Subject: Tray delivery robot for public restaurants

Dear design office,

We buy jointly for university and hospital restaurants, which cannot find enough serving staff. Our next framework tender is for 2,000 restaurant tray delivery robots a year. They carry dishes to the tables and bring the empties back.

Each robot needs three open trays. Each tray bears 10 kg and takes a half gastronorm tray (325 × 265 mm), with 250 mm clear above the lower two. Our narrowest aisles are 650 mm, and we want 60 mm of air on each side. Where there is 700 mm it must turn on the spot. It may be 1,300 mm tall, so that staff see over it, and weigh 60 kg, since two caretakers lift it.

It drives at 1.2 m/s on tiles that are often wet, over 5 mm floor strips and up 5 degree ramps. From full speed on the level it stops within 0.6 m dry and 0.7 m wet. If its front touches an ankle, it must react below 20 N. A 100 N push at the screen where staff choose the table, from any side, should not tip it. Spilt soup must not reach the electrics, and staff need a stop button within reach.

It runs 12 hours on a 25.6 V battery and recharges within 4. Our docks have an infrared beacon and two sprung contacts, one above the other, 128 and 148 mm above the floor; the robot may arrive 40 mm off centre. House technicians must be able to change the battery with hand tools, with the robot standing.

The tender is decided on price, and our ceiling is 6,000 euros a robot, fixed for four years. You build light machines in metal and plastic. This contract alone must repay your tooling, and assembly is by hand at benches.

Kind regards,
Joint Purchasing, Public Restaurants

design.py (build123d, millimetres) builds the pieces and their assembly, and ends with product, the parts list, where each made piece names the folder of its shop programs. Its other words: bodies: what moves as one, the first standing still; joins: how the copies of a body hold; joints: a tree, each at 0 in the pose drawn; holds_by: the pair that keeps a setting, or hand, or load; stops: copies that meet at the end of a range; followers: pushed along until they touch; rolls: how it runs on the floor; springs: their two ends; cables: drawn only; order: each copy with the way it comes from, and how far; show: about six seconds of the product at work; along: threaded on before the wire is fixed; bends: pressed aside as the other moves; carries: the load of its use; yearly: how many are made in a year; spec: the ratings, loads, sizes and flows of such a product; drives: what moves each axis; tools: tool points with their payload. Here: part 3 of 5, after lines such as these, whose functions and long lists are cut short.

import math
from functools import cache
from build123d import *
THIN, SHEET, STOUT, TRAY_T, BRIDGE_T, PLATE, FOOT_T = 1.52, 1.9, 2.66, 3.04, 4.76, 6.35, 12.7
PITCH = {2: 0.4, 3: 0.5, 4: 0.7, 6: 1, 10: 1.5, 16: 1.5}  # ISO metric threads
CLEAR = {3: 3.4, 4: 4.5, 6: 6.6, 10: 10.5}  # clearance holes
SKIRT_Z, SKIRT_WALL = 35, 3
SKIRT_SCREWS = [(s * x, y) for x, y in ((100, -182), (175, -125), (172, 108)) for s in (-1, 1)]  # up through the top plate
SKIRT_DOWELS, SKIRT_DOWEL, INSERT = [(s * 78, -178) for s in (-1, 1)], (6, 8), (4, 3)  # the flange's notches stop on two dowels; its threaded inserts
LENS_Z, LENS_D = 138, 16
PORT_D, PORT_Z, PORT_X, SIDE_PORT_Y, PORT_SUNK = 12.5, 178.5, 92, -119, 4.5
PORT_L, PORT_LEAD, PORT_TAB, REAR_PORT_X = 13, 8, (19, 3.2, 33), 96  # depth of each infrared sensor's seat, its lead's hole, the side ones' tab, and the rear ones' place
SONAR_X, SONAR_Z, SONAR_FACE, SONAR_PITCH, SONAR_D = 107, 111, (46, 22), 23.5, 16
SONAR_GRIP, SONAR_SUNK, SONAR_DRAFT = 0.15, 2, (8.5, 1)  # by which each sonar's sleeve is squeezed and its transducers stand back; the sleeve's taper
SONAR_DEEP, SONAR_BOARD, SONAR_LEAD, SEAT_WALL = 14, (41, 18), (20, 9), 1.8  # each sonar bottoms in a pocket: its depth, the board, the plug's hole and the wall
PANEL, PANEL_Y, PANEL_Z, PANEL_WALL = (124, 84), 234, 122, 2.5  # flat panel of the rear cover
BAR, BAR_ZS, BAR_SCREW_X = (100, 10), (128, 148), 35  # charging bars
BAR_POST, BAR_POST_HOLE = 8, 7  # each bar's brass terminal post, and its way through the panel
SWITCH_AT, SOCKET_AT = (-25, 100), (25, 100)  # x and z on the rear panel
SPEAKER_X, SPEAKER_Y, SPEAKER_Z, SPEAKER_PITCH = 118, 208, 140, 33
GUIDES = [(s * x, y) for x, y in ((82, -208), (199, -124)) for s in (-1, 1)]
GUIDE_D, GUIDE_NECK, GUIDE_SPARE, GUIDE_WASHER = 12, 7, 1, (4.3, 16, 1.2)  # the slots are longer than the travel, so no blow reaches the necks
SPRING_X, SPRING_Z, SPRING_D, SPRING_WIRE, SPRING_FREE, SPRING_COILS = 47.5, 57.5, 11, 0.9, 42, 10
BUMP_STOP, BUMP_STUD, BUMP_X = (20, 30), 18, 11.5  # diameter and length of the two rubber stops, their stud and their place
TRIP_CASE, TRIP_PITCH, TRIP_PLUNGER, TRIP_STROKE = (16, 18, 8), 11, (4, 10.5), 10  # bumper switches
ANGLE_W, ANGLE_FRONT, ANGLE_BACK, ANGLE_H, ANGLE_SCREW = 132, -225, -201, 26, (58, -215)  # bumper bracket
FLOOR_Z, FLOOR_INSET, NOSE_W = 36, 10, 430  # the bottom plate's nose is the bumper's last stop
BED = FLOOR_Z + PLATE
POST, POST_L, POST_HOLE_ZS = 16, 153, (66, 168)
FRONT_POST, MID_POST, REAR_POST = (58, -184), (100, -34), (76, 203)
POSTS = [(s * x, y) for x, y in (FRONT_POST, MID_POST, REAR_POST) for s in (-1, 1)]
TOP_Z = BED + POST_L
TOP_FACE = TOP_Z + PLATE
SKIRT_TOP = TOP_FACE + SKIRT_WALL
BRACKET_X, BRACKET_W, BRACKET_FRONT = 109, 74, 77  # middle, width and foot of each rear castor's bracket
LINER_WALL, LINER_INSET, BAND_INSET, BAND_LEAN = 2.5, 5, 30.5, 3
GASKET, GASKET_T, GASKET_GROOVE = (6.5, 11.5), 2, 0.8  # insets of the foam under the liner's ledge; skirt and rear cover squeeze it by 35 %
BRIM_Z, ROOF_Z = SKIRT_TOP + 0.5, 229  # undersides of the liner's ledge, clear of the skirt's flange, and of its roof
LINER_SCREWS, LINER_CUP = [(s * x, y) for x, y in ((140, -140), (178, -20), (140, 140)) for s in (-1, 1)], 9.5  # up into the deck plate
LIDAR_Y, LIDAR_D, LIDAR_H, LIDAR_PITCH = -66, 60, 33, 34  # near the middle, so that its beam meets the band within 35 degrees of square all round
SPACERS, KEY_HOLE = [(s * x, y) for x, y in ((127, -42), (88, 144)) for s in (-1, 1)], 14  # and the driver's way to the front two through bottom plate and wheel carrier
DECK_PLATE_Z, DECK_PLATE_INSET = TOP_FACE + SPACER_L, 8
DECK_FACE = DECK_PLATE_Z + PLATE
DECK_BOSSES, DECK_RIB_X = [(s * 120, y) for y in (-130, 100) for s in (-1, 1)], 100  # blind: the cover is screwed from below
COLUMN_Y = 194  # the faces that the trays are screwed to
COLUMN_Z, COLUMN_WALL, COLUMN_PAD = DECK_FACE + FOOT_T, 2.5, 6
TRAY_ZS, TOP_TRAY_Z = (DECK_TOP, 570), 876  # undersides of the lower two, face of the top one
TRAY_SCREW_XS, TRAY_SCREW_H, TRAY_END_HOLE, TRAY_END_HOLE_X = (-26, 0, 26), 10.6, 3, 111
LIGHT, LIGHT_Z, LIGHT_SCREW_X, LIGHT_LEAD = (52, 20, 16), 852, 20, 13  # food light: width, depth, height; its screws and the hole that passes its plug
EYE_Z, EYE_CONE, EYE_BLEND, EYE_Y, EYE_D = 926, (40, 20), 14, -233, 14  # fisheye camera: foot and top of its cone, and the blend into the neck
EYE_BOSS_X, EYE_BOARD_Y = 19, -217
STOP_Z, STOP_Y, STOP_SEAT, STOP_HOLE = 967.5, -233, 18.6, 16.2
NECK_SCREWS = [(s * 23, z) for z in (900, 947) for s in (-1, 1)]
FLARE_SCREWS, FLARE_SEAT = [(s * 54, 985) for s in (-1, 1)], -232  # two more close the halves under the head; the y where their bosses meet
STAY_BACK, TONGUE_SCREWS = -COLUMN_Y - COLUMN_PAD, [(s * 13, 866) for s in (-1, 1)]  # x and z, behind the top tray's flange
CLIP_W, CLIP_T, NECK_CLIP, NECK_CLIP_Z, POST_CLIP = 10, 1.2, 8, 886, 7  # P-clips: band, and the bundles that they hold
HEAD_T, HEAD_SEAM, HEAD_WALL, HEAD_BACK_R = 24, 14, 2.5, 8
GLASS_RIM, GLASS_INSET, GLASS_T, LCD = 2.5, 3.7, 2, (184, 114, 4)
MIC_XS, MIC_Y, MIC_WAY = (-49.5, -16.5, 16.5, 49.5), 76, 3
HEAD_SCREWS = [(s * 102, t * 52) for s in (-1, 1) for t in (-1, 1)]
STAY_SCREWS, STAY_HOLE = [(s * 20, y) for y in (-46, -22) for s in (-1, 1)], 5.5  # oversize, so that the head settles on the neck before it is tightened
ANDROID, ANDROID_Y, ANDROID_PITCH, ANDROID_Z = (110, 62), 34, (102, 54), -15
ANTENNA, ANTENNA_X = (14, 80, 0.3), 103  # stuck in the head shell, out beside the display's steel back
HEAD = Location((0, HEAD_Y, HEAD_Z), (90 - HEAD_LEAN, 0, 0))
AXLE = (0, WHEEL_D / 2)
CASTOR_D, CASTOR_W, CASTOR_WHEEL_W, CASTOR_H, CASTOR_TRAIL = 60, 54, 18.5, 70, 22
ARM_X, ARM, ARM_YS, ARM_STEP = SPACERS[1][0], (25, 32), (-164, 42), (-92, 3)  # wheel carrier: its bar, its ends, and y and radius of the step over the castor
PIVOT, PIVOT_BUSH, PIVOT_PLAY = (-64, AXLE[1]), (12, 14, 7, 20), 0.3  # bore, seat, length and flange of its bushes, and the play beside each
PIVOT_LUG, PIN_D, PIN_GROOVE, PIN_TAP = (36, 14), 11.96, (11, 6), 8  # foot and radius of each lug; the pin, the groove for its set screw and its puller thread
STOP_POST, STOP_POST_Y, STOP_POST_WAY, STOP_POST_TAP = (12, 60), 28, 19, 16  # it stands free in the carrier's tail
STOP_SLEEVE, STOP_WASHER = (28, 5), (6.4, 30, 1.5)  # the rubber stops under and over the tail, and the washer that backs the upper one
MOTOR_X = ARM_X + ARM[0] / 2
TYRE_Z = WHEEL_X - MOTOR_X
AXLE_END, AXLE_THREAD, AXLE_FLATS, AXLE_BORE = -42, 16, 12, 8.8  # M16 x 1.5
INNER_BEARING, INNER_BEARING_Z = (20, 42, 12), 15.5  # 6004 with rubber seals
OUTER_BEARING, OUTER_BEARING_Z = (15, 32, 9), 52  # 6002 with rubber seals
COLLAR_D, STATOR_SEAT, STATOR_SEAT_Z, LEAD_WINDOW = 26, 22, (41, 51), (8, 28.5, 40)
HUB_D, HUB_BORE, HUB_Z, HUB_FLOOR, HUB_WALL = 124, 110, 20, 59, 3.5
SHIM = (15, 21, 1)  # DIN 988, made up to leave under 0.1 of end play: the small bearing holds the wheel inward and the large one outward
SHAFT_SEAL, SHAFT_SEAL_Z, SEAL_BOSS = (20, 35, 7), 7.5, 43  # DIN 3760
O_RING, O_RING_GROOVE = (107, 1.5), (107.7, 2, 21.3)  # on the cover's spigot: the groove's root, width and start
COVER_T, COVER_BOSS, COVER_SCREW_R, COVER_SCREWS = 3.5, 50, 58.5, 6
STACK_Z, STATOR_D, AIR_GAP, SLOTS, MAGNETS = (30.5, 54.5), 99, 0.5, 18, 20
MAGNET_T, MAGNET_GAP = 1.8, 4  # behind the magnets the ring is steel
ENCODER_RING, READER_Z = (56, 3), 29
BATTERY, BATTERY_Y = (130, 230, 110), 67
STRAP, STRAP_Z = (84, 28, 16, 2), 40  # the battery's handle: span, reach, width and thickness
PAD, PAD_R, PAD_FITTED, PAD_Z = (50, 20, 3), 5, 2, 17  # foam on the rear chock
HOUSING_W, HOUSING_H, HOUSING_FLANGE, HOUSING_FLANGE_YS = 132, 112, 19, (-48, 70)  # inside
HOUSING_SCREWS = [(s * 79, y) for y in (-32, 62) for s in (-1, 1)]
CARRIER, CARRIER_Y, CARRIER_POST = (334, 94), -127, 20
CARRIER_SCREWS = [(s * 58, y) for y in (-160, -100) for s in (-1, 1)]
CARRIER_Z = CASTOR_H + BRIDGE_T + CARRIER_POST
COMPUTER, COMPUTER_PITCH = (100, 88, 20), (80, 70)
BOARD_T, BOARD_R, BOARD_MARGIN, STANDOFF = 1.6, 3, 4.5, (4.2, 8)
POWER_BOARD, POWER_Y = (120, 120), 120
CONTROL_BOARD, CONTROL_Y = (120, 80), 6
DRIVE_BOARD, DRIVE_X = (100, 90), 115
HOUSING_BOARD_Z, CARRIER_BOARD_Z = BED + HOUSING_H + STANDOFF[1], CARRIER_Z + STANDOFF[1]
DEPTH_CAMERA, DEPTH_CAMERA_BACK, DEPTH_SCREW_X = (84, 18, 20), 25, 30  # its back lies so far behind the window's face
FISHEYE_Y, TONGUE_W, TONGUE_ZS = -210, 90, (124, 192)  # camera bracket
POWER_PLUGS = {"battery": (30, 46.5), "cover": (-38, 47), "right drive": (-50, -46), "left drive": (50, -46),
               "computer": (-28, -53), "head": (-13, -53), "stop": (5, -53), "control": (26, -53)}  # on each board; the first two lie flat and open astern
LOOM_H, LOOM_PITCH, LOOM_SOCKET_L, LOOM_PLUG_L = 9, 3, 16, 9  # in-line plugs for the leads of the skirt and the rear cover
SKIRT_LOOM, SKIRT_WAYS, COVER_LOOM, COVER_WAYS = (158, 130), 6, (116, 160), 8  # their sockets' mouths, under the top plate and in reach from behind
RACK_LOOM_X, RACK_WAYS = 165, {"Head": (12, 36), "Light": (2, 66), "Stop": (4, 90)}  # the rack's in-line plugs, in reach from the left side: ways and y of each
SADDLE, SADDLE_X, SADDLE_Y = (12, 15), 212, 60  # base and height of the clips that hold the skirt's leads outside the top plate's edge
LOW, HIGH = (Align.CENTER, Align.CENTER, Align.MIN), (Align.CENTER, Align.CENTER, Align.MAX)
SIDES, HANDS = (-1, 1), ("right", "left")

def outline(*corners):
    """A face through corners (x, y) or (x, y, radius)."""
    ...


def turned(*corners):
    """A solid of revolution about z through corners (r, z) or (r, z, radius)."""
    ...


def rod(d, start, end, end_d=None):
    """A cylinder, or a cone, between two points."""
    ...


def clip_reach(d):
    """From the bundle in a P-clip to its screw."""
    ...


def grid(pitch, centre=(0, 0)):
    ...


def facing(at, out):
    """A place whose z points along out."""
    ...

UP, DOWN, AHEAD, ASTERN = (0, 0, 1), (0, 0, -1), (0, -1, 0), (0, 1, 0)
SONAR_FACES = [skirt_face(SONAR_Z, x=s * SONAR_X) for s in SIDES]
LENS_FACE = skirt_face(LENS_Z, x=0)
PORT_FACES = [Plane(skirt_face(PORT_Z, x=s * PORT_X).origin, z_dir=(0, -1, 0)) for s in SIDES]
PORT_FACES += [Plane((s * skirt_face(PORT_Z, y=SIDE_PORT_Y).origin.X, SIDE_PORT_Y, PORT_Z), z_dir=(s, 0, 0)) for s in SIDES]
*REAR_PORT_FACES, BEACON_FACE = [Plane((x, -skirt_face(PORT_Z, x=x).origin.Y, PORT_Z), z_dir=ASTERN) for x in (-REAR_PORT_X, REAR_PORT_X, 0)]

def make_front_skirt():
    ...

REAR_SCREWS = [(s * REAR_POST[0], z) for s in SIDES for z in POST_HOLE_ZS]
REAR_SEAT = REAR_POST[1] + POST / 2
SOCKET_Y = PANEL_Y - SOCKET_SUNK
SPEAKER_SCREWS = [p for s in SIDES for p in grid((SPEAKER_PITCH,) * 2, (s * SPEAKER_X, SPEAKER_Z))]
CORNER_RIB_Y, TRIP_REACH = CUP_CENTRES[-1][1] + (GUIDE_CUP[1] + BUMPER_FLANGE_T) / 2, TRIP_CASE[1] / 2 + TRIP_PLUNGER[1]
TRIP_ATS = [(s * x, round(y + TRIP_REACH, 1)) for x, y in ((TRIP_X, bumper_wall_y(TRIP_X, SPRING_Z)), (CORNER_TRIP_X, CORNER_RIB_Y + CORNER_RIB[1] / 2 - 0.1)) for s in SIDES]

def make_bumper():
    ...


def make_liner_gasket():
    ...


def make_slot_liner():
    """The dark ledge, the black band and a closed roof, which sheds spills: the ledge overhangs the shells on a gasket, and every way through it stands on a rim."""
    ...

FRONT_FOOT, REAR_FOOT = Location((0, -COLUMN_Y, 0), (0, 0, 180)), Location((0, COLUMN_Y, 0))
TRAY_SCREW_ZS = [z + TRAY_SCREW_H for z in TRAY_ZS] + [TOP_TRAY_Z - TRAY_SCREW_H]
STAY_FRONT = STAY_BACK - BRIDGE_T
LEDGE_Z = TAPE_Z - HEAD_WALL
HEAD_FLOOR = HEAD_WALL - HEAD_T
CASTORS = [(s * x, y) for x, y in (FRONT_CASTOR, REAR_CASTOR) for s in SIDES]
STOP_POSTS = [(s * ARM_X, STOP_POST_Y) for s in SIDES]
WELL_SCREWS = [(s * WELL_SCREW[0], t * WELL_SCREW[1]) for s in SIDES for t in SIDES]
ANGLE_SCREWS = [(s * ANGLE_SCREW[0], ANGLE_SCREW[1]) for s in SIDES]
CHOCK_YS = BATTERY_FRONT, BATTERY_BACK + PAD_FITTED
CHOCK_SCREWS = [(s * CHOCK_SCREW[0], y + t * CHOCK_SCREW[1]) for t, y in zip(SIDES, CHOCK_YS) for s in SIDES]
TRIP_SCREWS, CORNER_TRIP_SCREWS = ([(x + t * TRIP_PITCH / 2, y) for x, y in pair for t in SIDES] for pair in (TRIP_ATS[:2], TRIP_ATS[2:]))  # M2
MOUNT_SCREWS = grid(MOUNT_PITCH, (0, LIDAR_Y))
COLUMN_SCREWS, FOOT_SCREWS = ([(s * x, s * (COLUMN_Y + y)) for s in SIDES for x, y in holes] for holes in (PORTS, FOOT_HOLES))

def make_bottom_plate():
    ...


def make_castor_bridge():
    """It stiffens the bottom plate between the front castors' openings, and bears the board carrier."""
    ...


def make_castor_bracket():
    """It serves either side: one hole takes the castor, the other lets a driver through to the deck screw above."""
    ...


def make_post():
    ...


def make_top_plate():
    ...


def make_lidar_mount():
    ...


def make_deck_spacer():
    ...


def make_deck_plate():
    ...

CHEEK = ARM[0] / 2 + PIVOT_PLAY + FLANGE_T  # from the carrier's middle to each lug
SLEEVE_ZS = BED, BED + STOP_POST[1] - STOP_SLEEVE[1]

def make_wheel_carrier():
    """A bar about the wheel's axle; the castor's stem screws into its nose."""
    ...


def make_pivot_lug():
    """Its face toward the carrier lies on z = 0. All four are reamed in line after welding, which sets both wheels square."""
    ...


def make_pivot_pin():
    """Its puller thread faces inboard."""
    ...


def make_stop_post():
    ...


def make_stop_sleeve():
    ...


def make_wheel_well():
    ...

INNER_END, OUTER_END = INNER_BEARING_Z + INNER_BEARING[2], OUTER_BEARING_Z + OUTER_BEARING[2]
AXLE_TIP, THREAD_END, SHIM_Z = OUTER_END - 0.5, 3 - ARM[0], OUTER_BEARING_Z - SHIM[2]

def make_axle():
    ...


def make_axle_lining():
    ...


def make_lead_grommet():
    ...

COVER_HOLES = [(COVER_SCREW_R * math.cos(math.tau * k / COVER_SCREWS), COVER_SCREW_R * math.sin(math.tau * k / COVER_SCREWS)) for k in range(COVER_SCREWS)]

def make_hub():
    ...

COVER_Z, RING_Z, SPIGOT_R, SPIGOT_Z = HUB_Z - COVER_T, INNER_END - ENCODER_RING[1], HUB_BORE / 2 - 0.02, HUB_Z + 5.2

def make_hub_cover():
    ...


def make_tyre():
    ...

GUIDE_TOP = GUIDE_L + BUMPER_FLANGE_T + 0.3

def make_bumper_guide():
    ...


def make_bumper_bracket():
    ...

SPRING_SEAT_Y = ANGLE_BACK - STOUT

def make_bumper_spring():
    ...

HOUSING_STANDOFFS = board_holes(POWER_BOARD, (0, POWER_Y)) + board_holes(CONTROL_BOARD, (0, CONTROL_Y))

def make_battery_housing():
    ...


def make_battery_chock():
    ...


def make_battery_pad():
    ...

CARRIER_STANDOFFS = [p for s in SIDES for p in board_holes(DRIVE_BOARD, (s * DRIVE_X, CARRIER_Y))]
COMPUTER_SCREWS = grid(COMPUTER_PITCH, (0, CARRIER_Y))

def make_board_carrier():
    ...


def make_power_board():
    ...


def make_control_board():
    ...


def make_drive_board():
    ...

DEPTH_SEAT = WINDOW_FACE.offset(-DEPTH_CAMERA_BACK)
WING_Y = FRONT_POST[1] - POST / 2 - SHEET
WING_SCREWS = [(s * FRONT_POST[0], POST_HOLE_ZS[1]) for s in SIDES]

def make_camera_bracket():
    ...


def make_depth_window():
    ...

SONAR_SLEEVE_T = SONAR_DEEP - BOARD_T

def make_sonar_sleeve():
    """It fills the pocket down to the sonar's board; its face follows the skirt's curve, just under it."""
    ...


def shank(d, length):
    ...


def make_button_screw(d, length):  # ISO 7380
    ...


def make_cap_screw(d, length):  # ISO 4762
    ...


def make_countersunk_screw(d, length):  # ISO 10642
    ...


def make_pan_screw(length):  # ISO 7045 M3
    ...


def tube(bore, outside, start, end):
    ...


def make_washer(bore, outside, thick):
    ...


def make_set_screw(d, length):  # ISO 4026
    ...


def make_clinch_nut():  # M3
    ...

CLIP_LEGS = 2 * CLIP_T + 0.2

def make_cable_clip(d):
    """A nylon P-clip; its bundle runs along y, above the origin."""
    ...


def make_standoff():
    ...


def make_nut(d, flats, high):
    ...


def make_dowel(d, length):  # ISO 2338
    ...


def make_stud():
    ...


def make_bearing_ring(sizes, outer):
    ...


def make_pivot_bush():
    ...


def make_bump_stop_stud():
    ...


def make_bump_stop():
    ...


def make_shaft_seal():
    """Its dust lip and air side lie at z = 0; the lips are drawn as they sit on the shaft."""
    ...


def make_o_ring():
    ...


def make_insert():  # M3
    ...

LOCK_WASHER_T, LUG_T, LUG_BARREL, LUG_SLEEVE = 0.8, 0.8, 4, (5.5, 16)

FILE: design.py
@cache
def make_lock_washer():  # DIN 127 B M3, pressed flat
    with BuildPart() as washer:
        add(tube(3.1, 6.2, 0, LOCK_WASHER_T))
        with Locations(Location((3.1, 0, LOCK_WASHER_T / 2), (30, 0, 0))):
            Box(4, 0.25, 4 * LOCK_WASHER_T, mode=Mode.SUBTRACT)
    return washer.part


@cache
def make_ring_terminal():  # M3; its lead leaves along x
    with BuildPart() as terminal:
        with BuildSketch():
            Circle(3.3)
            Rectangle(LUG_SLEEVE[0] - 0.2, 3.4, align=(Align.MIN, Align.CENTER))
            Circle(1.6, mode=Mode.SUBTRACT)
        extrude(amount=LUG_T)
        with Locations(Location((LUG_SLEEVE[0] - 0.8, 0, LUG_BARREL / 2), (0, 90, 0))):
            add(tube(LUG_BARREL - 2 * LUG_T, LUG_BARREL, 0, 4.8))
    return terminal.part


@cache
def make_ring_terminal_sleeve():
    with BuildPart() as sleeve:
        with Locations(Location((0, 0, LUG_BARREL / 2), (0, 90, 0))):
            add(tube(LUG_BARREL + 0.06, 4.9, *LUG_SLEEVE))
    return sleeve.part


@cache
def make_hexagon_standoff(d, long):
    flats, stud = {3: (5.5, 6), 4: (7, 8)}[d]
    relief, root = 1.5 * PITCH[d], d / 2 - 0.65 * PITCH[d]
    with BuildPart() as standoff:
        with BuildSketch():
            RegularPolygon(flats / 2, 6, major_radius=False, rotation=30)
        extrude(amount=long)
        add(turned(*shank(d, stud), (d / 2, -relief), (root, -relief), (root, 0), (0, 0)))
        with Locations((0, 0, long)):
            Cylinder(d / 2, stud, align=HIGH, mode=Mode.SUBTRACT)
    return standoff.part


@cache
def make_wire_saddle():
    base, high = SADDLE
    with BuildPart() as saddle:
        with BuildSketch(Plane.XZ):
            with Locations((0, high / 2)):
                RectangleRounded(9, high, 3)
                RectangleRounded(6.6, high - 2.4, 1.8, mode=Mode.SUBTRACT)
        extrude(amount=2, both=True)
        Box(base, base, 1.5, align=LOW)
    return saddle.part


LOOM_NOSE, LOOM_LATCH = 8, 4  # how far the plug enters, and where its latch catches


def loom_width(ways):
    return LOOM_PITCH * ways / 2 + 4


@cache
def make_loom_socket(ways):
    """Its mouth lies at z = 0, its adhesive face toward y, and the latch's ramp opposite."""
    under = -LOOM_H / 2
    with BuildPart() as socket:
        Box(loom_width(ways), LOOM_H, LOOM_SOCKET_L, align=HIGH)
        Box(loom_width(ways) - 2.4, LOOM_H - 2.4, LOOM_NOSE, align=HIGH, mode=Mode.SUBTRACT)
        with BuildSketch(Plane.YZ):
            add(outline((under, -1), (under - 0.6, -LOOM_LATCH), (under, -LOOM_LATCH)))
        extrude(amount=1.5, both=True)
    return socket.part


@cache
def make_loom_plug(ways):
    under = -LOOM_H / 2
    with BuildPart() as body:
        Box(loom_width(ways), LOOM_H - 1, LOOM_PLUG_L, align=LOW)
        Box(loom_width(ways) - 2.5, LOOM_H - 2.5, LOOM_NOSE - 0.2, align=HIGH)
        with BuildSketch(Plane.YZ):
            add(outline((under + 1, 8), (under - 1.5, 8), (under - 1.5, -6.5), (under - 0.9, -6.5), (under - 0.1, -5), (under - 0.1, -LOOM_LATCH - 0.05), (under - 0.7, -LOOM_LATCH - 0.05),
                        (under - 0.7, 6), (under + 1, 6)))
        extrude(amount=2, both=True)
    return body.part


# ---------------------------------------------------------------- bought units

CASTOR_AXLE = Location((CASTOR_TRAIL, 0, CASTOR_D / 2 - CASTOR_H), (90, 0, 0))


@cache
def make_castor_mount():
    with BuildPart() as mount:
        add(turned((0, -30), (4, -30), (4, 0), (5, 0), (5, 14), (4, 15), (0, 15)))
        with BuildSketch():
            RegularPolygon(8, 6, major_radius=False)
        extrude(amount=-3)
    return mount.part


@cache
def make_castor_hood():
    gap = CASTOR_W - 2 * CASTOR_WHEEL_W
    with BuildPart() as hood:
        with BuildSketch(Plane.XZ):
            with Locations((CASTOR_TRAIL, CASTOR_D / 2 - CASTOR_H)):
                Circle(CASTOR_D / 2 + 3)
                Rectangle(3 * CASTOR_D, 3 * CASTOR_D, rotation=35, align=(Align.CENTER, Align.MAX), mode=Mode.SUBTRACT)
        extrude(amount=CASTOR_W / 2 - 0.5, both=True)
        fillet(hood.edges().filter_by(GeomType.CIRCLE), 1.5)
        with Locations((0, 0, -3.2)):  # the boss that turns on the pin
            Cylinder(gap / 2 + 1.5, CASTOR_D / 2, align=HIGH)
        with Locations(CASTOR_AXLE):
            Cylinder(CASTOR_D * 0.3, gap)
            with Locations(*[(0, 0, s * (CASTOR_W + gap) / 4) for s in SIDES]):
                Cylinder(CASTOR_D / 2 + 1, CASTOR_WHEEL_W, mode=Mode.SUBTRACT)
            Cylinder(3, CASTOR_W - 8)
        Cylinder(4.1, 60.4, mode=Mode.SUBTRACT)
    return hood.part


@cache
def make_castor_wheel(side):
    inner, outer, tread = CASTOR_W / 2 - CASTOR_WHEEL_W + 0.3, CASTOR_W / 2, CASTOR_D / 2
    corners = [(3.1, inner), (tread, inner, 2.5), (tread, outer, 2.5), (21.6, outer), (21.6, outer - 1.5), (7.2, outer - 1.5), (7.2, outer), (0, outer), (0, outer - 3.9), (3.1, outer - 3.9)]
    with BuildPart() as wheel:
        add(CASTOR_AXLE * turned(*[(r, -side * z, *round_) for r, z, *round_ in corners]))
    return wheel.part


STACK_L, YOKE_R, TOOTH_W, COIL_W, SHOE_R = STACK_Z[1] - STACK_Z[0], 32, 7, 11.3, STATOR_D / 2 - 2.5
WEB_Z = STATOR_SEAT_Z[0] + 4


@cache
def make_stator():
    with BuildPart() as stator:
        with BuildSketch(Plane.XY.offset(STACK_Z[0])):
            Circle(STATOR_D / 2)
            Circle(SHOE_R, mode=Mode.SUBTRACT)
            with PolarLocations(SHOE_R, SLOTS, start_angle=180 / SLOTS):
                Rectangle(8, 2.5, mode=Mode.SUBTRACT)
            with PolarLocations((YOKE_R + SHOE_R) / 2, SLOTS):
                Rectangle(SHOE_R - YOKE_R + 2, TOOTH_W)
            Circle(YOKE_R)
            Circle(YOKE_R - 5, mode=Mode.SUBTRACT)
        extrude(amount=STACK_L)
        add([tube(STATOR_SEAT, 30, *STATOR_SEAT_Z), tube(28, 2 * YOKE_R - 8, WEB_Z, WEB_Z + 3)])  # the carrier
    return stator.part


@cache
def make_windings():
    with BuildPart() as coil:
        with BuildSketch(Plane.YZ.offset(YOKE_R + 0.5)):
            with Locations((0, sum(STACK_Z) / 2)):
                RectangleRounded(COIL_W, STACK_L + 6.4, 3)
                Rectangle(TOOTH_W, STACK_L, mode=Mode.SUBTRACT)
        extrude(amount=SHOE_R - YOKE_R - 1.5)
    with BuildPart() as windings:
        with PolarLocations(0, SLOTS):
            add(coil.part)
        add(tube(2 * YOKE_R - 4, 2 * YOKE_R + 3, STACK_Z[0] - 2.2, STACK_Z[0]))  # the links between the coils
    return windings.part

@cache
def make_encoder_reader():
    with BuildPart() as reader:
        with BuildSketch(Plane.XY.offset(READER_Z)):
            Circle(YOKE_R - 5.5)
            Circle(COLLAR_D / 2 + 7, mode=Mode.SUBTRACT)
            Rectangle(32, 40, align=(Align.CENTER, Align.MAX), mode=Mode.INTERSECT)
        extrude(amount=1.2)
        add([rod(4, (s * 11, -20.5, READER_Z + 1), (s * 11, -20.5, WEB_Z)) for s in SIDES])
        with Locations((0, -23, READER_Z + 1.2)):  # socket
            Box(9, 4, 7, align=LOW)
    return reader.part


@cache
def make_magnet_ring():
    face = STATOR_D / 2 + AIR_GAP
    with BuildPart() as ring:
        with BuildSketch(Plane.XY.offset(STACK_Z[0])):
            Circle(HUB_BORE / 2 - 0.03)
            Circle(face, mode=Mode.SUBTRACT)
            with PolarLocations(face, MAGNETS):
                Rectangle(2 * MAGNET_T, MAGNET_GAP, mode=Mode.SUBTRACT)
        extrude(amount=STACK_L)
    return ring.part


@cache
def make_encoder_ring():
    return tube(COVER_BOSS + 0.06, ENCODER_RING[0], RING_Z, INNER_END)


TRIP_T = TRIP_CASE[2]
TRIP_TABS, TRIP_TAB_H, TRIP_ROOT = [(t * 2.5, 6.5) for t in SIDES], 5, 3 - TRIP_CASE[1] / 2


@cache
def make_trip_case():
    with BuildPart() as case:
        Box(*TRIP_CASE, align=LOW)
        chamfer(case.edges().filter_by(Axis.Z), 0.4)
        with GridLocations(TRIP_PITCH, 0, 2, 1):
            Hole(2.35 / 2)
        add(rod(TRIP_PLUNGER[0] + 0.2, (0, -TRIP_REACH, TRIP_T / 2), (0, TRIP_ROOT + TRIP_STROKE, TRIP_T / 2)), mode=Mode.SUBTRACT)
        with Locations(*[(x, y, TRIP_T) for x, y in TRIP_TABS]):  # terminals
            Box(0.5, 2.8, TRIP_TAB_H, align=LOW)
    return case.part


@cache
def make_trip_plunger():
    r, long = TRIP_PLUNGER[0] / 2, TRIP_REACH + TRIP_ROOT
    with BuildPart() as plunger:
        add(facing((0, TRIP_ROOT, TRIP_T / 2), AHEAD) * turned((0, 0), (r, 0), (r, long, 1), (0, long)))
    return plunger.part


@cache
def make_switch_body():
    with BuildPart() as body:
        add(turned((0, -14), (9.85, -14), (9.85, 0), (11.5, 0), (11.5, 2, 1), (0, 2)))
        with BuildSketch(Plane.XZ):  # sprung wings
            for s in SIDES:
                add(outline((s * 8.85, -PANEL_WALL), (s * 10, -PANEL_WALL), (s * 10.75, -PANEL_WALL - 0.4), (s * 9.65, -13), (s * 8.85, -13)))
        extrude(amount=2.5, both=True)
        Sphere(8.5, mode=Mode.SUBTRACT)
        with Locations(*[(0, s * 3.5, -14) for s in SIDES]):
            Box(4.8, 0.8, 8, align=HIGH)
    return body.part


@cache
def make_switch_rocker():
    with BuildPart() as rocker:
        with Locations(Location((0, 0, 0), (10, 0, 0))):
            Sphere(8.3)
            with Locations((0, 0, -4.15)):
                Box(17, 17, 8, align=HIGH, mode=Mode.SUBTRACT)
            for s, align in zip(SIDES, (Align.MAX, Align.MIN)):
                with Locations(Location((0, 0, 1.8), (s * 10, 0, 0))):
                    Box(25, 25, 17, align=(Align.CENTER, align, Align.MIN), mode=Mode.SUBTRACT)
    return rocker.part


SOCKET_PINS = [tuple(Vector(0, 3.8).rotate(Axis.Z, angle))[:2] for angle in (60, -60, 180)]  # minus, plus and the pilot


@cache
def make_charge_socket():  # GX16, 3 pins
    with BuildPart() as socket:
        add(turned((0, -7.5), (8, -7.5), (8, -2.5), (9.5, -2.5), (9.5, 0), (8, 0), (8, 11.1), (7.6, 11.5), (6.6, 11.5), (6.6, 1), (0, 1)))
        add([rod(2, (x, y, -12), (x, y, 9.5)) for x, y in SOCKET_PINS])
    return socket.part


@cache
def make_speaker():
    with BuildPart() as speaker:
        with BuildSketch():
            RectangleRounded(40, 40, 3.4)
            with GridLocations(SPEAKER_PITCH, SPEAKER_PITCH, 2, 2):
                Circle(1.6, mode=Mode.SUBTRACT)
        extrude(amount=0.8)
        add(turned((0, -18), (14, -18), (14, -16), (15, -16), (15, -10), (14, -10), (14, -8), (16.5, -8), (18, 0), (18.5, 0.8), (18.5, 2), (0, 2)))
        add(turned((0, 3), (0, -2), (5.5, -4.3), (13.5, 1.2), (15, 2.2), (16.5, 1.2), (17.5, 1.2), (17.5, 3)), mode=Mode.SUBTRACT)  # the cone
        with Locations(*[(s * 3, -15.5, -9) for s in SIDES]):
            Box(2.4, 5, 0.5)
    return speaker.part


STOP_TRAVEL, STOP_BACK = 2.5, -22


@cache
def make_stop_body():
    with BuildPart() as body:
        add(turned((0, STOP_BACK + 4), (7, STOP_BACK + 4), (7, -10), (8, -10), (8, 0), (9, 0), (9, 4, 0.8), (4.1, 4), (4.1, -6), (0, -6)))
        with GridLocations(7, 6, 2, 2):
            with Locations((0, 0, STOP_BACK)):
                Box(2.8, 0.5, 4, align=LOW)
    return body.part


@cache
def make_stop_cap():
    with BuildPart() as cap:
        add(turned((0, STOP_TRAVEL - 6), (4, STOP_TRAVEL - 6), (4, 4 + STOP_TRAVEL), (7.5, 4 + STOP_TRAVEL), (7.5, 18, 2), (0, 18)))
    return cap.part


BATTERY_SOCKETS = POWER_PLUGS["battery"][0], 8  # x of both, on the rear end, where it slides out
BATTERY_SOCKET_Z, BATTERY_SOCKET_L = 80, 4


@cache
def make_battery():
    with BuildPart() as battery:
        Box(*BATTERY, align=LOW)
        fillet(battery.edges(), 4)
        with Locations(*[(x, BATTERY[1] / 2, BATTERY_SOCKET_Z) for x in BATTERY_SOCKETS]):
            Box(16, 2 * BATTERY_SOCKET_L, 9)
        span, reach, wide, thick = STRAP
        with BuildSketch(Plane.XY.offset(STRAP_Z)):
            with Locations((0, BATTERY[1] / 2)):
                RectangleRounded(span, 2 * reach, 12)
                RectangleRounded(span - 2 * thick, 2 * (reach - thick), 12 - thick, mode=Mode.SUBTRACT)
        extrude(amount=wide / 2, both=True)
    return battery.part


COMPUTER_PLUGS = {"power": (-38, 37), "host": (-22, 37), "head": (-6, 37), "neck camera": (10, 37), "right speaker": (-43, 14), "left speaker": (43, 14),
                  "depth camera": (0, -37), "lower camera": (-18, -37), "lidar": (18, -37)}
COMPUTER_PLUG_H = COMPUTER[2] + 5


@cache
def make_computer():
    with BuildPart() as computer:
        with BuildSketch():
            RectangleRounded(*COMPUTER[:2], 4)
        extrude(amount=COMPUTER[2])
        with Locations((0, 0, COMPUTER[2])):
            with GridLocations(5, 0, 13, 1):  # fins
                Box(1.5, 54, 8, align=LOW)
            with Locations(*COMPUTER_PLUGS.values()):
                Box(11, 7, COMPUTER_PLUG_H - COMPUTER[2], align=LOW)
        with BuildSketch(Plane.XY.offset(COMPUTER[2] + 8)):  # fan
            RectangleRounded(50, 50, 4)
            Circle(23.5, mode=Mode.SUBTRACT)
            Circle(10)
            with PolarLocations(16.5, 7):
                Rectangle(17, 4, rotation=20)
        extrude(amount=10)
        with GridLocations(*COMPUTER_PITCH, 2, 2):
            Cylinder(1.5, 6, align=LOW, mode=Mode.SUBTRACT)
    return computer.part


@cache
def make_lidar():
    r = LIDAR_D / 2
    with BuildPart() as lidar:
        add(turned((0, 0), (r, 0), (r, 14), (r - 2, 15), (r - 3.5, LIDAR_H, 3), (0, LIDAR_H)))
        Box(10, 6, 3, align=HIGH)  # socket
        with GridLocations(LIDAR_PITCH, LIDAR_PITCH, 2, 2):
            Cylinder(1.5, 6, align=LOW, mode=Mode.SUBTRACT)
    return lidar.part


@cache
def make_depth_camera():
    with BuildPart() as camera:
        with BuildSketch():
            RectangleRounded(*DEPTH_CAMERA[:2], 6)
        extrude(amount=DEPTH_CAMERA[2])
        Box(11, 6, 3, align=HIGH)  # socket
        with Locations(*[(x, 0, DEPTH_CAMERA[2]) for x in (-26, -10, 24)]):  # the projector and two infrared lenses
            Cylinder(4, 1, align=HIGH, mode=Mode.SUBTRACT)
        with GridLocations(2 * DEPTH_SCREW_X, 0, 2, 1):
            Cylinder(1.5, 6, align=LOW, mode=Mode.SUBTRACT)
    return camera.part


EYE_L, EYE_BACK = EYE_BOARD_Y - EYE_Y, -BOARD_T - 2.5


@cache
def make_fisheye_camera():
    with BuildPart() as camera:
        Box(2 * EYE_BOSS_X + 8, 18, BOARD_T, align=HIGH)
        Box(16, 16, 4, align=LOW)
        Box(9, 5, -EYE_BACK, align=HIGH)  # socket
        add(turned((0, 0), (EYE_D / 2, 0), (EYE_D / 2, EYE_L), (EYE_D / 2 - 1, EYE_L), (3, EYE_L + 1.4, 6), (0, EYE_L + 1.4)))
        with GridLocations(2 * EYE_BOSS_X, 0, 2, 1):
            Hole(1.6)
    return camera.part


@cache
def make_lens_dome():
    r = LENS_D / 2 - 0.05
    with BuildPart() as dome:
        add(turned((r, -SKIRT_WALL), (r, 0.8), (r - 1.6, 0.8), (r - 2, 0.2), (2.6, 2.2, 6), (0, 2.2), (0, 1.2), (2.3, 1.2), (r - 2, -1), (r - 2, -SKIRT_WALL)))
    return dome.part


PORT_EYE = 6.5


@cache
def make_port_case():
    r = PORT_D / 2 - 0.05
    with BuildPart() as case:
        add(turned((0, -PORT_L), (r, -PORT_L), (r, 0), (r - 0.5, 0), (PORT_EYE / 2 + 1, -PORT_SUNK), (PORT_EYE / 2, -PORT_SUNK), (PORT_EYE / 2, -PORT_SUNK - 2), (0, -PORT_SUNK - 2)))
    return case.part


@cache
def make_port_lens():
    with BuildPart() as lens:
        add(turned((0, -PORT_SUNK - 2), (PORT_EYE / 2, -PORT_SUNK - 2), (PORT_EYE / 2, 2.5 - PORT_SUNK, 1.5), (0, 2.5 - PORT_SUNK)))
    return lens.part


SONAR_BACK = -SONAR_DEEP - 4.5


@cache
def make_sonar():
    with BuildPart() as sonar:
        with BuildSketch(Plane.XY.offset(-SONAR_DEEP)):
            SlotOverall(*SONAR_BOARD)
        extrude(amount=BOARD_T)
        with Locations((0, 0, SONAR_BACK)):  # socket
            Box(10, 5, -SONAR_DEEP - SONAR_BACK, align=LOW)
        r, face = SONAR_D / 2, -SONAR_SUNK
        with GridLocations(SONAR_PITCH, 0, 2, 1):  # each transducer has a ring round its diaphragm
            add(turned((0, -SONAR_SLEEVE_T), (r, -SONAR_SLEEVE_T), (r, face, 0.6), (5, face), (4.5, face - 0.5), (4, face), (0, face)))
    return sonar.part


@cache
def make_food_light():
    with BuildPart() as light:
        Box(LIGHT[0], LIGHT[2], LIGHT[1], align=LOW)
        fillet(light.edges().filter_by(Axis.Z), 3)
        add(tube(4, LIGHT_LEAD - 0.4, -COLUMN_PAD - 1, 0))  # its lead's bush
        with GridLocations(2 * LIGHT_SCREW_X, 0, 2, 1):
            Hole(CLEAR[3] / 2)
    return light.part


@cache
def make_display():
    with BuildPart() as panel:
        with Locations((0, 0, -GLASS_T)):
            Box(*LCD, align=HIGH)
    return panel.part


ANDROID_FACE = ANDROID_Z + BOARD_T
ANDROID_PLUGS = {"power": (36, ANDROID_Y - 26), "data": (22, ANDROID_Y - 26), "display": (-10, ANDROID_Y - 26), "speaker": (-34, ANDROID_Y - 26), "microphones": (0, ANDROID_Y + 26)}
ANDROID_PLUG = (10, 8, 4.5)
COAX_D, COAX_END, COAX_X = 1.13, (3, 3, 2), 50  # the antennas' leads, the U.FL plug or feed at their ends, and x of the board's sockets


@cache
def make_android_board():
    with BuildPart() as board:
        with BuildSketch(Plane.XY.offset(ANDROID_Z)):
            with Locations((0, ANDROID_Y)):
                RectangleRounded(*ANDROID, 3)
                with GridLocations(*ANDROID_PITCH, 2, 2):
                    Circle(1.6, mode=Mode.SUBTRACT)
        extrude(amount=BOARD_T)
        with Locations((0, 0, ANDROID_FACE)):
            with Locations((-18, ANDROID_Y + 2)):  # processor under its heat spreader
                Box(42, 32, 4, align=LOW)
            with Locations((26, ANDROID_Y + 2)):  # radio
                Box(28, 28, 2.6, align=LOW)
            with Locations(*ANDROID_PLUGS.values()):
                Box(*ANDROID_PLUG, align=LOW)
            with Locations(*[(s * COAX_X, ANDROID_Y) for s in SIDES]):
                Box(*COAX_END, align=LOW)
    return board.part


@cache
def make_antenna():
    with BuildPart() as antenna:
        Box(*ANTENNA, align=LOW)
        Box(*COAX_END, align=LOW)
    return antenna.part


@cache
def make_microphone_strip():
    with BuildPart() as strip:
        with Locations((0, MIC_Y, LEDGE_Z)):
            Box(MIC_XS[-1] - MIC_XS[0] + 10, 8, 1, align=HIGH)
            Box(8, 6, 3.5, align=HIGH)  # socket
            with Locations(*[(x, 0) for x in MIC_XS]):
                Box(4, 3, 2.2, align=HIGH)
                Hole(0.6, depth=1.5)  # sound port
    return strip.part


CHIN_SPEAKER, CHIN_SPEAKER_Y = (60, 14, 7), -78


@cache
def make_chin_speaker():
    with BuildPart() as speaker:
        with Locations((0, CHIN_SPEAKER_Y, LEDGE_Z)):
            Box(*CHIN_SPEAKER, align=HIGH)
        fillet(speaker.edges().filter_by(Axis.Z), 2)
    return speaker.part


# ---------------------------------------------------------------- where every copy stands; of those in pairs, the right side (-x) comes first

def flat(places, z, out=UP):
    return [facing((x, y, z), out) for x, y in places]


def upright(places, y, out):
    return [facing((x, y, z), out) for x, z in places]


def across(s, x, at, out=1):
    """On side s, x from the middle, at (y, z), pointing outboard or inboard."""
    return Location(Plane((s * x, *at), x_dir=(0, 1, 0), z_dir=(s * out, 0, 0)))


def on_motors(*places):
    return [across(s, MOTOR_X, AXLE) * place for s in SIDES for place in places or [Location()]]


def in_head(places, z, out=UP):
    return [HEAD * place for place in flat(places, z, out)]


def wall(at, out):
    return Location(Plane(at, x_dir=(-out[1], out[0], 0), z_dir=out))


LOOM_Z = TOP_Z - LOOM_H / 2
PIVOT_LUGS = [wall((s * (ARM_X + t * CHEEK), *PIVOT), (-s * t, 0, 0)) for s in SIDES for t in SIDES]
BUMP_STOPS = [(s * BUMP_X, SPRING_Z) for s in SIDES]
CASTOR_PLACES = [Location((x, y, CASTOR_H), (0, 0, 90)) for x, y in CASTORS]
TRIPS = [Pos(x, y, z) for (x, y), z in zip(TRIP_ATS, (BED + STOUT, BED + STOUT, BED, BED))]
SKIRT_LOOMS = [wall((s * SKIRT_LOOM[0], SKIRT_LOOM[1], LOOM_Z), (s, 0, 0)) for s in SIDES]
COVER_LOOMS = [wall((s * COVER_LOOM[0], COVER_LOOM[1], LOOM_Z), ASTERN) for s in SIDES]
RACK_LOOMS = {name: wall((RACK_LOOM_X, y, LOOM_Z), (1, 0, 0)) for name, (_, y) in RACK_WAYS.items()}
LUGS = [Location(Plane((0, PANEL_Y - BAR_POST, z), x_dir=(-1, 0, 0), z_dir=AHEAD)) for z in BAR_ZS]
SPEAKERS = [Location(Plane((s * SPEAKER_X, SPEAKER_Y - 0.8, SPEAKER_Z), x_dir=(0, 0, s), z_dir=ASTERN)) for s in SIDES]
SWITCH, SOCKET = wall((SWITCH_AT[0], PANEL_Y, SWITCH_AT[1]), ASTERN), wall((SOCKET_AT[0], SOCKET_Y - PANEL_WALL, SOCKET_AT[1]), ASTERN)
STOP = wall((0, STOP_Y, STOP_Z), AHEAD)
POWER, CONTROL = (Pos(0, y, HOUSING_BOARD_Z) for y in (POWER_Y, CONTROL_Y))
DRIVES = [Pos(s * DRIVE_X, CARRIER_Y, CARRIER_BOARD_Z) for s in SIDES]
NAVIGATOR = Pos(0, CARRIER_Y, CARRIER_Z + SHEET)
LOWER_EYE_Y = FISHEYE_Y + SHEET
POST_CLIPS = [Location(Plane((s * (MID_POST[0] - clip_reach(POST_CLIP)), MID_POST[1] - POST / 2, POST_HOLE_ZS[1]), x_dir=(s, 0, 0), z_dir=AHEAD)) for s in SIDES]
HARNESS_CLIP = wall((0, STAY_FRONT, NECK_CLIP_Z), AHEAD)

PLACES = {
    "Post": [Location((x, y, BED), (0, 0, 180 * (y > 0))) for x, y in POSTS],
    "Castor mount": CASTOR_PLACES, "Castor hood": CASTOR_PLACES, "Castor left wheel": CASTOR_PLACES, "Castor right wheel": CASTOR_PLACES,
    "Castor bracket": [Pos(s * BRACKET_X, 0, 0) for s in SIDES], "Castor nut": flat(CASTORS[2:], CASTOR_H + BRIDGE_T),
    "Pivot lug": PIVOT_LUGS, "Pivot bush": PIVOT_LUGS, "Pivot pin": [across(s, ARM_X, PIVOT, -1) for s in SIDES],
    "Wheel carrier": [Pos(s * ARM_X, *AXLE) for s in SIDES], "Pivot screw": flat([(s * ARM_X, PIVOT[0]) for s in SIDES], PIVOT[1] + PIN_GROOVE[0] / 2 + 10),
    "Stop post": flat(STOP_POSTS, BED), "Stop sleeve": [Pos(x, y, z) for x, y in STOP_POSTS for z in SLEEVE_ZS], "Stop washer": flat(STOP_POSTS, BED + STOP_POST[1]),
    "Stop post screw": flat(STOP_POSTS, FLOOR_Z, DOWN) + flat(STOP_POSTS, BED + STOP_POST[1] + STOP_WASHER[2]),
    **dict.fromkeys(("Axle", "Stator", "Windings", "Encoder reader", "Magnet ring", "Encoder ring", "Hub", "Hub cover"), on_motors()),
    "Tyre": on_motors(Pos(0, 0, TYRE_Z)),
    "Axle lining": on_motors(), "Lead grommet": on_motors(*(Location(Plane((0, s * COLLAR_D / 2, sum(LEAD_WINDOW[1:]) / 2), x_dir=UP, z_dir=(0, s, 0))) for s in SIDES)),
    "Motor cable clip": POST_CLIPS, "Clip screw": [place * Pos(clip_reach(d), 0, CLIP_LEGS) for place, d in zip((*POST_CLIPS, HARNESS_CLIP), (POST_CLIP, POST_CLIP, NECK_CLIP))],
    "Large bearing inner ring": on_motors(Pos(0, 0, INNER_BEARING_Z)), "Large bearing outer ring": on_motors(Pos(0, 0, INNER_BEARING_Z)),
    "Small bearing inner ring": on_motors(Pos(0, 0, OUTER_BEARING_Z)), "Small bearing outer ring": on_motors(Pos(0, 0, OUTER_BEARING_Z)),
    "Hub screw": on_motors(*flat(COVER_HOLES, COVER_Z, DOWN)),
    "Shaft seal": on_motors(Pos(0, 0, SHAFT_SEAL_Z)), "Hub O-ring": on_motors(Pos(0, 0, O_RING_GROOVE[2] + O_RING_GROOVE[1] / 2)), "Bearing shim": on_motors(Pos(0, 0, SHIM_Z)),
    "Axle nut": [across(s, MOTOR_X - ARM[0], AXLE, -1) for s in SIDES],
    "Wheel well": [Location((0, 0, 0), (0, 0, 180)), Location()],
    "Well screw": flat(WELL_SCREWS, BED + 2.5),
    "Bumper guide": flat(GUIDES, BED), "Guide washer": flat(GUIDES, BED + GUIDE_TOP), "Guide screw": flat(GUIDES, BED + GUIDE_TOP + GUIDE_WASHER[2]), "Bumper screw": flat(GUIDES, FLOOR_Z, DOWN),
    "Bumper bracket screw": flat(ANGLE_SCREWS, BED + STOUT),
    "Spring stud": upright([(s * SPRING_X, SPRING_Z) for s in SIDES], ANGLE_BACK, AHEAD),
    "Bumper spring": upright([(s * SPRING_X, SPRING_Z) for s in SIDES], SPRING_SEAT_Y, AHEAD),
    **dict.fromkeys(("Bump stop", "Bump stop stud"), upright(BUMP_STOPS, SPRING_SEAT_Y, AHEAD)), "Bump stop nut": upright(BUMP_STOPS, ANGLE_BACK, ASTERN),
    "Bumper switch": TRIPS, "Bumper switch plunger": TRIPS,
    "Switch screw": flat(TRIP_SCREWS, BED + STOUT + TRIP_T) + flat(CORNER_TRIP_SCREWS, BED + TRIP_T),
    "Battery chock": [Location((0, y, BED), (0, 0, turn)) for y, turn in zip(CHOCK_YS, (0, 180))],
    "Chock screw": flat(CHOCK_SCREWS, BED + SHEET),
    "Housing screw": flat(HOUSING_SCREWS, BED + THIN),
    "Housing standoff": flat(HOUSING_STANDOFFS, BED + HOUSING_H), "Carrier standoff": flat(CARRIER_STANDOFFS, CARRIER_Z),
    "Board screw": flat(HOUSING_STANDOFFS, HOUSING_BOARD_Z + BOARD_T), "Drive board screw": flat(CARRIER_STANDOFFS, CARRIER_BOARD_Z + BOARD_T),
    "Carrier post": flat(CARRIER_SCREWS, CASTOR_H + BRIDGE_T), "Carrier screw": flat(CARRIER_SCREWS, CARRIER_Z + SHEET),
    "Computer screw": flat(COMPUTER_SCREWS, CARRIER_Z, DOWN),
    "Drive board": DRIVES,
    "Camera bracket screw": upright(WING_SCREWS, WING_Y, AHEAD),
    "Depth camera screw": [Location(DEPTH_SEAT) * place for place in flat([(s * DEPTH_SCREW_X, 0) for s in SIDES], -SHEET, DOWN)],
    "Fisheye camera": [wall((0, LOWER_EYE_Y, LENS_Z), AHEAD), wall((0, EYE_BOARD_Y, EYE_Z), AHEAD)],
    "Lower camera screw": upright([(s * EYE_BOSS_X, LENS_Z) for s in SIDES], LOWER_EYE_Y + BOARD_T, ASTERN),
    "Lower camera nut": upright([(s * EYE_BOSS_X, LENS_Z) for s in SIDES], FISHEYE_Y, AHEAD),
    "Neck camera screw": upright([(s * EYE_BOSS_X, EYE_Z) for s in SIDES], EYE_BOARD_Y + BOARD_T, ASTERN),
    "Lidar screw": flat(grid((LIDAR_PITCH,) * 2, (0, LIDAR_Y)), TOP_Z - TRAY_T, DOWN), "Lidar mount screw": flat(MOUNT_SCREWS, TOP_Z - TRAY_T, DOWN),
    "Top plate screw": flat(POSTS, TOP_FACE),
    **dict.fromkeys(("Infrared sensor", "Infrared lens"), [Location(face) for face in PORT_FACES + REAR_PORT_FACES]),
    "Skirt dowel": flat(SKIRT_DOWELS, SKIRT_TOP - SKIRT_DOWEL[1]), "Skirt insert": flat(SKIRT_SCREWS, SKIRT_TOP), "Skirt screw": flat(SKIRT_SCREWS, TOP_Z, DOWN),
    "Wire saddle": [Location((s * SADDLE_X, t * SADDLE_Y, TOP_FACE), (0, 180, 0)) for s in SIDES for t in SIDES],
    "Skirt socket": SKIRT_LOOMS, "Skirt plug": SKIRT_LOOMS, "Cover socket": COVER_LOOMS, "Cover plug": COVER_LOOMS,
    "Sonar sleeve": [Location(face) * Rot(0, 0, 180 * (s < 0)) for s, face in zip(SIDES, SONAR_FACES)], "Sonar": [Location(face) for face in SONAR_FACES],
    "Liner screw": flat(LINER_SCREWS, DECK_PLATE_Z - LINER_WALL, DOWN),
    "Deck spacer": flat(SPACERS, TOP_FACE), "Spacer screw": flat(SPACERS, DECK_FACE), "Deck screw": flat(SPACERS, TOP_Z, DOWN),
    "Foot block": [place * Pos(0, 0, DECK_FACE) for place in (FRONT_FOOT, REAR_FOOT)],
    "Column screw": flat(COLUMN_SCREWS, DECK_FACE, DOWN), "Foot screw": flat(FOOT_SCREWS, DECK_PLATE_Z, DOWN),
    "Deck cover screw": flat(DECK_BOSSES, DECK_PLATE_Z, DOWN),
    "Tray": [*(Pos(0, 0, z) for z in TRAY_ZS), Location((0, 0, TOP_TRAY_Z), (0, 180, 0))],
    "Tray screw": [facing((x, s * (COLUMN_Y - TRAY_T), z), (0, -s, 0)) for z in TRAY_SCREW_ZS for s in SIDES for x in TRAY_SCREW_XS],
    "Light screw": upright([(s * LIGHT_SCREW_X, LIGHT_Z) for s in SIDES], COLUMN_Y - LIGHT[1], AHEAD),
    "Head bracket screw": upright(TONGUE_SCREWS, -COLUMN_Y, ASTERN),
    "Neck screw": upright(NECK_SCREWS, STAY_BACK + 2.2, ASTERN), "Upper neck screw": upright(FLARE_SCREWS, FLARE_SEAT + 2.2, ASTERN),
    "Head shell screw": in_head(STAY_SCREWS, HEAD_FLOOR + TRAY_T), "Android screw": in_head(grid(ANDROID_PITCH, (0, ANDROID_Y)), ANDROID_FACE),
    "Bezel screw": in_head(HEAD_SCREWS, -HEAD_SEAM - 2.2, DOWN), "Antenna": in_head([(s * ANTENNA_X, 0) for s in SIDES], HEAD_FLOOR),
    "Charging bar": [wall((0, PANEL_Y, z), ASTERN) for z in BAR_ZS],
    "Bar screw": upright([(s * BAR_SCREW_X, z) for z in BAR_ZS for s in SIDES], PANEL_Y - PANEL_WALL, AHEAD),
    "Bar post": upright([(0, z) for z in BAR_ZS], PANEL_Y, AHEAD), "Ring terminal": LUGS, "Ring terminal sleeve": LUGS,
    "Terminal washer": [place * Pos(0, 0, LUG_T) for place in LUGS], "Terminal screw": [place * Pos(0, 0, LUG_T + LOCK_WASHER_T) for place in LUGS],
    "Speaker": SPEAKERS, "Speaker screw": upright(SPEAKER_SCREWS, SPEAKER_Y - 0.8, AHEAD),
    "Rear cover screw": upright(REAR_SCREWS, REAR_SEAT + PANEL_WALL, ASTERN),
}

if __name__ == "__main__":
    assembly = Compound(children=[
        Pos(0, 0, FLOOR_Z) * make_bottom_plate(),  # Bottom plate-1
        Location() * make_castor_bridge(),  # Castor bridge-1
        *[place * make_castor_bracket() for place in PLACES["Castor bracket"]],  # Castor bracket
        *[place * make_post() for place in PLACES["Post"]],  # Post
        *[place * make_castor_mount() for place in CASTOR_PLACES],  # Castor mount
        *[place * make_castor_hood() for place in CASTOR_PLACES],  # Castor hood
        *[place * make_castor_wheel(1) for place in CASTOR_PLACES],  # Castor left wheel
        *[place * make_castor_wheel(-1) for place in CASTOR_PLACES],  # Castor right wheel
        *[place * make_nut(10, 16, 8.4) for place in PLACES["Castor nut"]],  # Castor nut
        *[place * make_pivot_lug() for place in PIVOT_LUGS],  # Pivot lug
        *[place * make_pivot_bush() for place in PIVOT_LUGS],  # Pivot bush
        *[place * make_wheel_carrier() for place in PLACES["Wheel carrier"]],  # Wheel carrier
        *[place * make_pivot_pin() for place in PLACES["Pivot pin"]],  # Pivot pin

        *[place * make_set_screw(6, 10) for place in PLACES["Pivot screw"]],  # Pivot screw
        *[place * make_stop_post() for place in PLACES["Stop post"]],  # Stop post
        *[place * make_stop_sleeve() for place in PLACES["Stop sleeve"]],  # Stop sleeve
        *[place * make_washer(*STOP_WASHER) for place in PLACES["Stop washer"]],  # Stop washer
        *[place * make_button_screw(6, 16) for place in PLACES["Stop post screw"]],  # Stop post screw
        *[place * make_axle() for place in PLACES["Axle"]],  # Axle
        *[place * make_nut(AXLE_THREAD, 24, 14.8) for place in PLACES["Axle nut"]],  # Axle nut
        *[place * make_axle_lining() for place in PLACES["Axle lining"]],  # Axle lining
        *[place * make_lead_grommet() for place in PLACES["Lead grommet"]],  # Lead grommet
        *[place * make_stator() for place in PLACES["Stator"]],  # Stator
        *[place * make_windings() for place in PLACES["Windings"]],  # Windings
        *[place * make_encoder_reader() for place in PLACES["Encoder reader"]],  # Encoder reader
        *[place * make_bearing_ring(INNER_BEARING, False) for place in PLACES["Large bearing inner ring"]],  # Large bearing inner ring
        *[place * make_bearing_ring(INNER_BEARING, True) for place in PLACES["Large bearing outer ring"]],  # Large bearing outer ring
        *[place * make_bearing_ring(OUTER_BEARING, False) for place in PLACES["Small bearing inner ring"]],  # Small bearing inner ring
        *[place * make_bearing_ring(OUTER_BEARING, True) for place in PLACES["Small bearing outer ring"]],  # Small bearing outer ring
        *[place * make_washer(*SHIM) for place in PLACES["Bearing shim"]],  # Bearing shim
        *[place * make_hub() for place in PLACES["Hub"]],  # Hub
        *[place * make_magnet_ring() for place in PLACES["Magnet ring"]],  # Magnet ring
        *[place * make_hub_cover() for place in PLACES["Hub cover"]],  # Hub cover
        *[place * make_shaft_seal() for place in PLACES["Shaft seal"]],  # Shaft seal
        *[place * make_o_ring() for place in PLACES["Hub O-ring"]],  # Hub O-ring
        *[place * make_encoder_ring() for place in PLACES["Encoder ring"]],  # Encoder ring
        *[place * make_cap_screw(3, 10) for place in PLACES["Hub screw"]],  # Hub screw
        *[place * make_tyre() for place in PLACES["Tyre"]],  # Tyre
        *[place * make_wheel_well() for place in PLACES["Wheel well"]],  # Wheel well
        *[place * make_button_screw(4, 8) for place in PLACES["Well screw"]],  # Well screw
        *[place * make_cable_clip(POST_CLIP) for place in POST_CLIPS],  # Motor cable clip
        HARNESS_CLIP * make_cable_clip(NECK_CLIP),  # Harness clip-1
        *[place * make_button_screw(4, 8) for place in PLACES["Clip screw"]],  # Clip screw
        Location() * make_bumper(),  # Bumper-1
        *[place * make_bumper_guide() for place in PLACES["Bumper guide"]],  # Bumper guide
        *[place * make_washer(*GUIDE_WASHER) for place in PLACES["Guide washer"]],  # Guide washer
        *[place * make_button_screw(4, 8) for place in PLACES["Guide screw"]],  # Guide screw
        *[place * make_countersunk_screw(4, 12) for place in PLACES["Bumper screw"]],  # Bumper screw
        Location() * make_bumper_bracket(),  # Bumper bracket-1
        *[place * make_button_screw(4, 8) for place in PLACES["Bumper bracket screw"]],  # Bumper bracket screw
        *[place * make_stud() for place in PLACES["Spring stud"]],  # Spring stud
        *[place * make_bumper_spring() for place in PLACES["Bumper spring"]],  # Bumper spring
        *[place * make_bump_stop_stud() for place in PLACES["Bump stop stud"]],  # Bump stop stud
        *[place * make_bump_stop() for place in PLACES["Bump stop"]],  # Bump stop
        *[place * make_nut(6, 10, 5.2) for place in PLACES["Bump stop nut"]],  # Bump stop nut
        *[place * make_trip_case() for place in TRIPS],  # Bumper switch
        *[place * make_trip_plunger() for place in TRIPS],  # Bumper switch plunger
        *[place * make_cap_screw(2, 10) for place in PLACES["Switch screw"]],  # Switch screw
        Pos(0, BATTERY_Y, BED) * make_battery(),  # Battery-1
        wall((0, CHOCK_YS[1], BED + PAD_Z), AHEAD) * make_battery_pad(),  # Battery pad-1
        *[place * make_battery_chock() for place in PLACES["Battery chock"]],  # Battery chock
        *[place * make_button_screw(4, 8) for place in PLACES["Chock screw"]],  # Chock screw
        Pos(0, 0, BED) * make_battery_housing(),  # Battery housing-1
        *[place * make_button_screw(4, 8) for place in PLACES["Housing screw"]],  # Housing screw
        *[place * make_standoff() for place in PLACES["Housing standoff"]],  # Housing standoff
        POWER * make_power_board(),  # Power board-1
        CONTROL * make_control_board(),  # Control board-1
        *[place * make_button_screw(3, 6) for place in PLACES["Board screw"]],  # Board screw
        *[place * make_hexagon_standoff(4, CARRIER_POST) for place in PLACES["Carrier post"]],  # Carrier post
        Pos(0, 0, CARRIER_Z) * make_board_carrier(),  # Board carrier-1
        *[place * make_button_screw(4, 8) for place in PLACES["Carrier screw"]],  # Carrier screw
        *[place * make_standoff() for place in PLACES["Carrier standoff"]],  # Carrier standoff
        *[place * make_drive_board() for place in DRIVES],  # Drive board
        *[place * make_button_screw(3, 6) for place in PLACES["Drive board screw"]],  # Drive board screw
        NAVIGATOR * make_computer(),  # Computer-1
        *[place * make_pan_screw(6) for place in PLACES["Computer screw"]],  # Computer screw
        Location() * make_camera_bracket(),  # Camera bracket-1
        *[place * make_button_screw(4, 8) for place in PLACES["Camera bracket screw"]],  # Camera bracket screw
        Location(DEPTH_SEAT) * make_depth_camera(),  # Depth camera-1
        *[place * make_pan_screw(6) for place in PLACES["Depth camera screw"]],  # Depth camera screw
        *[place * make_fisheye_camera() for place in PLACES["Fisheye camera"]],  # Fisheye camera
        *[place * make_pan_screw(6) for place in PLACES["Lower camera screw"]],  # Lower camera screw
        *[place * make_clinch_nut() for place in PLACES["Lower camera nut"]],  # Lower camera nut
        Pos(0, 0, TOP_Z) * make_top_plate(),  # Top plate-1
        *[place * make_countersunk_screw(6, 16) for place in PLACES["Top plate screw"]],  # Top plate screw
        *[place * make_dowel(*SKIRT_DOWEL) for place in PLACES["Skirt dowel"]],  # Skirt dowel
        *[place * make_loom_socket(SKIRT_WAYS) for place in PLACES["Skirt socket"]],  # Skirt socket
        *[place * make_loom_socket(COVER_WAYS) for place in PLACES["Cover socket"]],  # Cover socket
        RACK_LOOMS["Head"] * make_loom_socket(RACK_WAYS["Head"][0]),  # Head socket-1
        RACK_LOOMS["Head"] * make_loom_plug(RACK_WAYS["Head"][0]),  # Head plug-1
        RACK_LOOMS["Stop"] * make_loom_socket(RACK_WAYS["Stop"][0]),  # Stop socket-1
        RACK_LOOMS["Stop"] * make_loom_plug(RACK_WAYS["Stop"][0]),  # Stop plug-1
        RACK_LOOMS["Light"] * make_loom_socket(RACK_WAYS["Light"][0]),  # Light socket-1
        RACK_LOOMS["Light"] * make_loom_plug(RACK_WAYS["Light"][0]),  # Light plug-1
        Pos(0, LIDAR_Y, TOP_Z - TRAY_T) * make_lidar_mount(),  # Lidar mount-1
        *[place * make_button_screw(4, 8) for place in PLACES["Lidar mount screw"]],  # Lidar mount screw
        Pos(0, LIDAR_Y, TOP_Z) * make_lidar(),  # Lidar-1
        *[place * make_pan_screw(8) for place in PLACES["Lidar screw"]],  # Lidar screw
        Location() * make_front_skirt(),  # Front skirt-1
        *[place * make_insert() for place in PLACES["Skirt insert"]],  # Skirt insert
        *[place * make_button_screw(3, 10) for place in PLACES["Skirt screw"]],  # Skirt screw
        *[place * make_wire_saddle() for place in PLACES["Wire saddle"]],  # Wire saddle
        *[place * make_loom_plug(SKIRT_WAYS) for place in PLACES["Skirt plug"]],  # Skirt plug
        Location() * make_depth_window(),  # Depth window-1
        Location(LENS_FACE) * make_lens_dome(),  # Lens dome-1
        *[place * make_port_case() for place in PLACES["Infrared sensor"]],  # Infrared sensor
        *[place * make_port_lens() for place in PLACES["Infrared lens"]],  # Infrared lens
        *[place * make_sonar_sleeve() for place in PLACES["Sonar sleeve"]],  # Sonar sleeve
        *[place * make_sonar() for place in PLACES["Sonar"]],  # Sonar
        Location() * make_slot_liner(),  # Slot liner-1
        Pos(0, 0, BRIM_Z + GASKET_GROOVE - GASKET_T) * make_liner_gasket(),  # Liner gasket-1
        *[place * make_button_screw(4, 8) for place in PLACES["Liner screw"]],  # Liner screw
        *[place * make_deck_spacer() for place in PLACES["Deck spacer"]],  # Deck spacer
        Pos(0, 0, DECK_PLATE_Z) * make_deck_plate(),  # Deck plate-1
        *[place * make_button_screw(6, 16) for place in PLACES["Spacer screw"]],  # Spacer screw
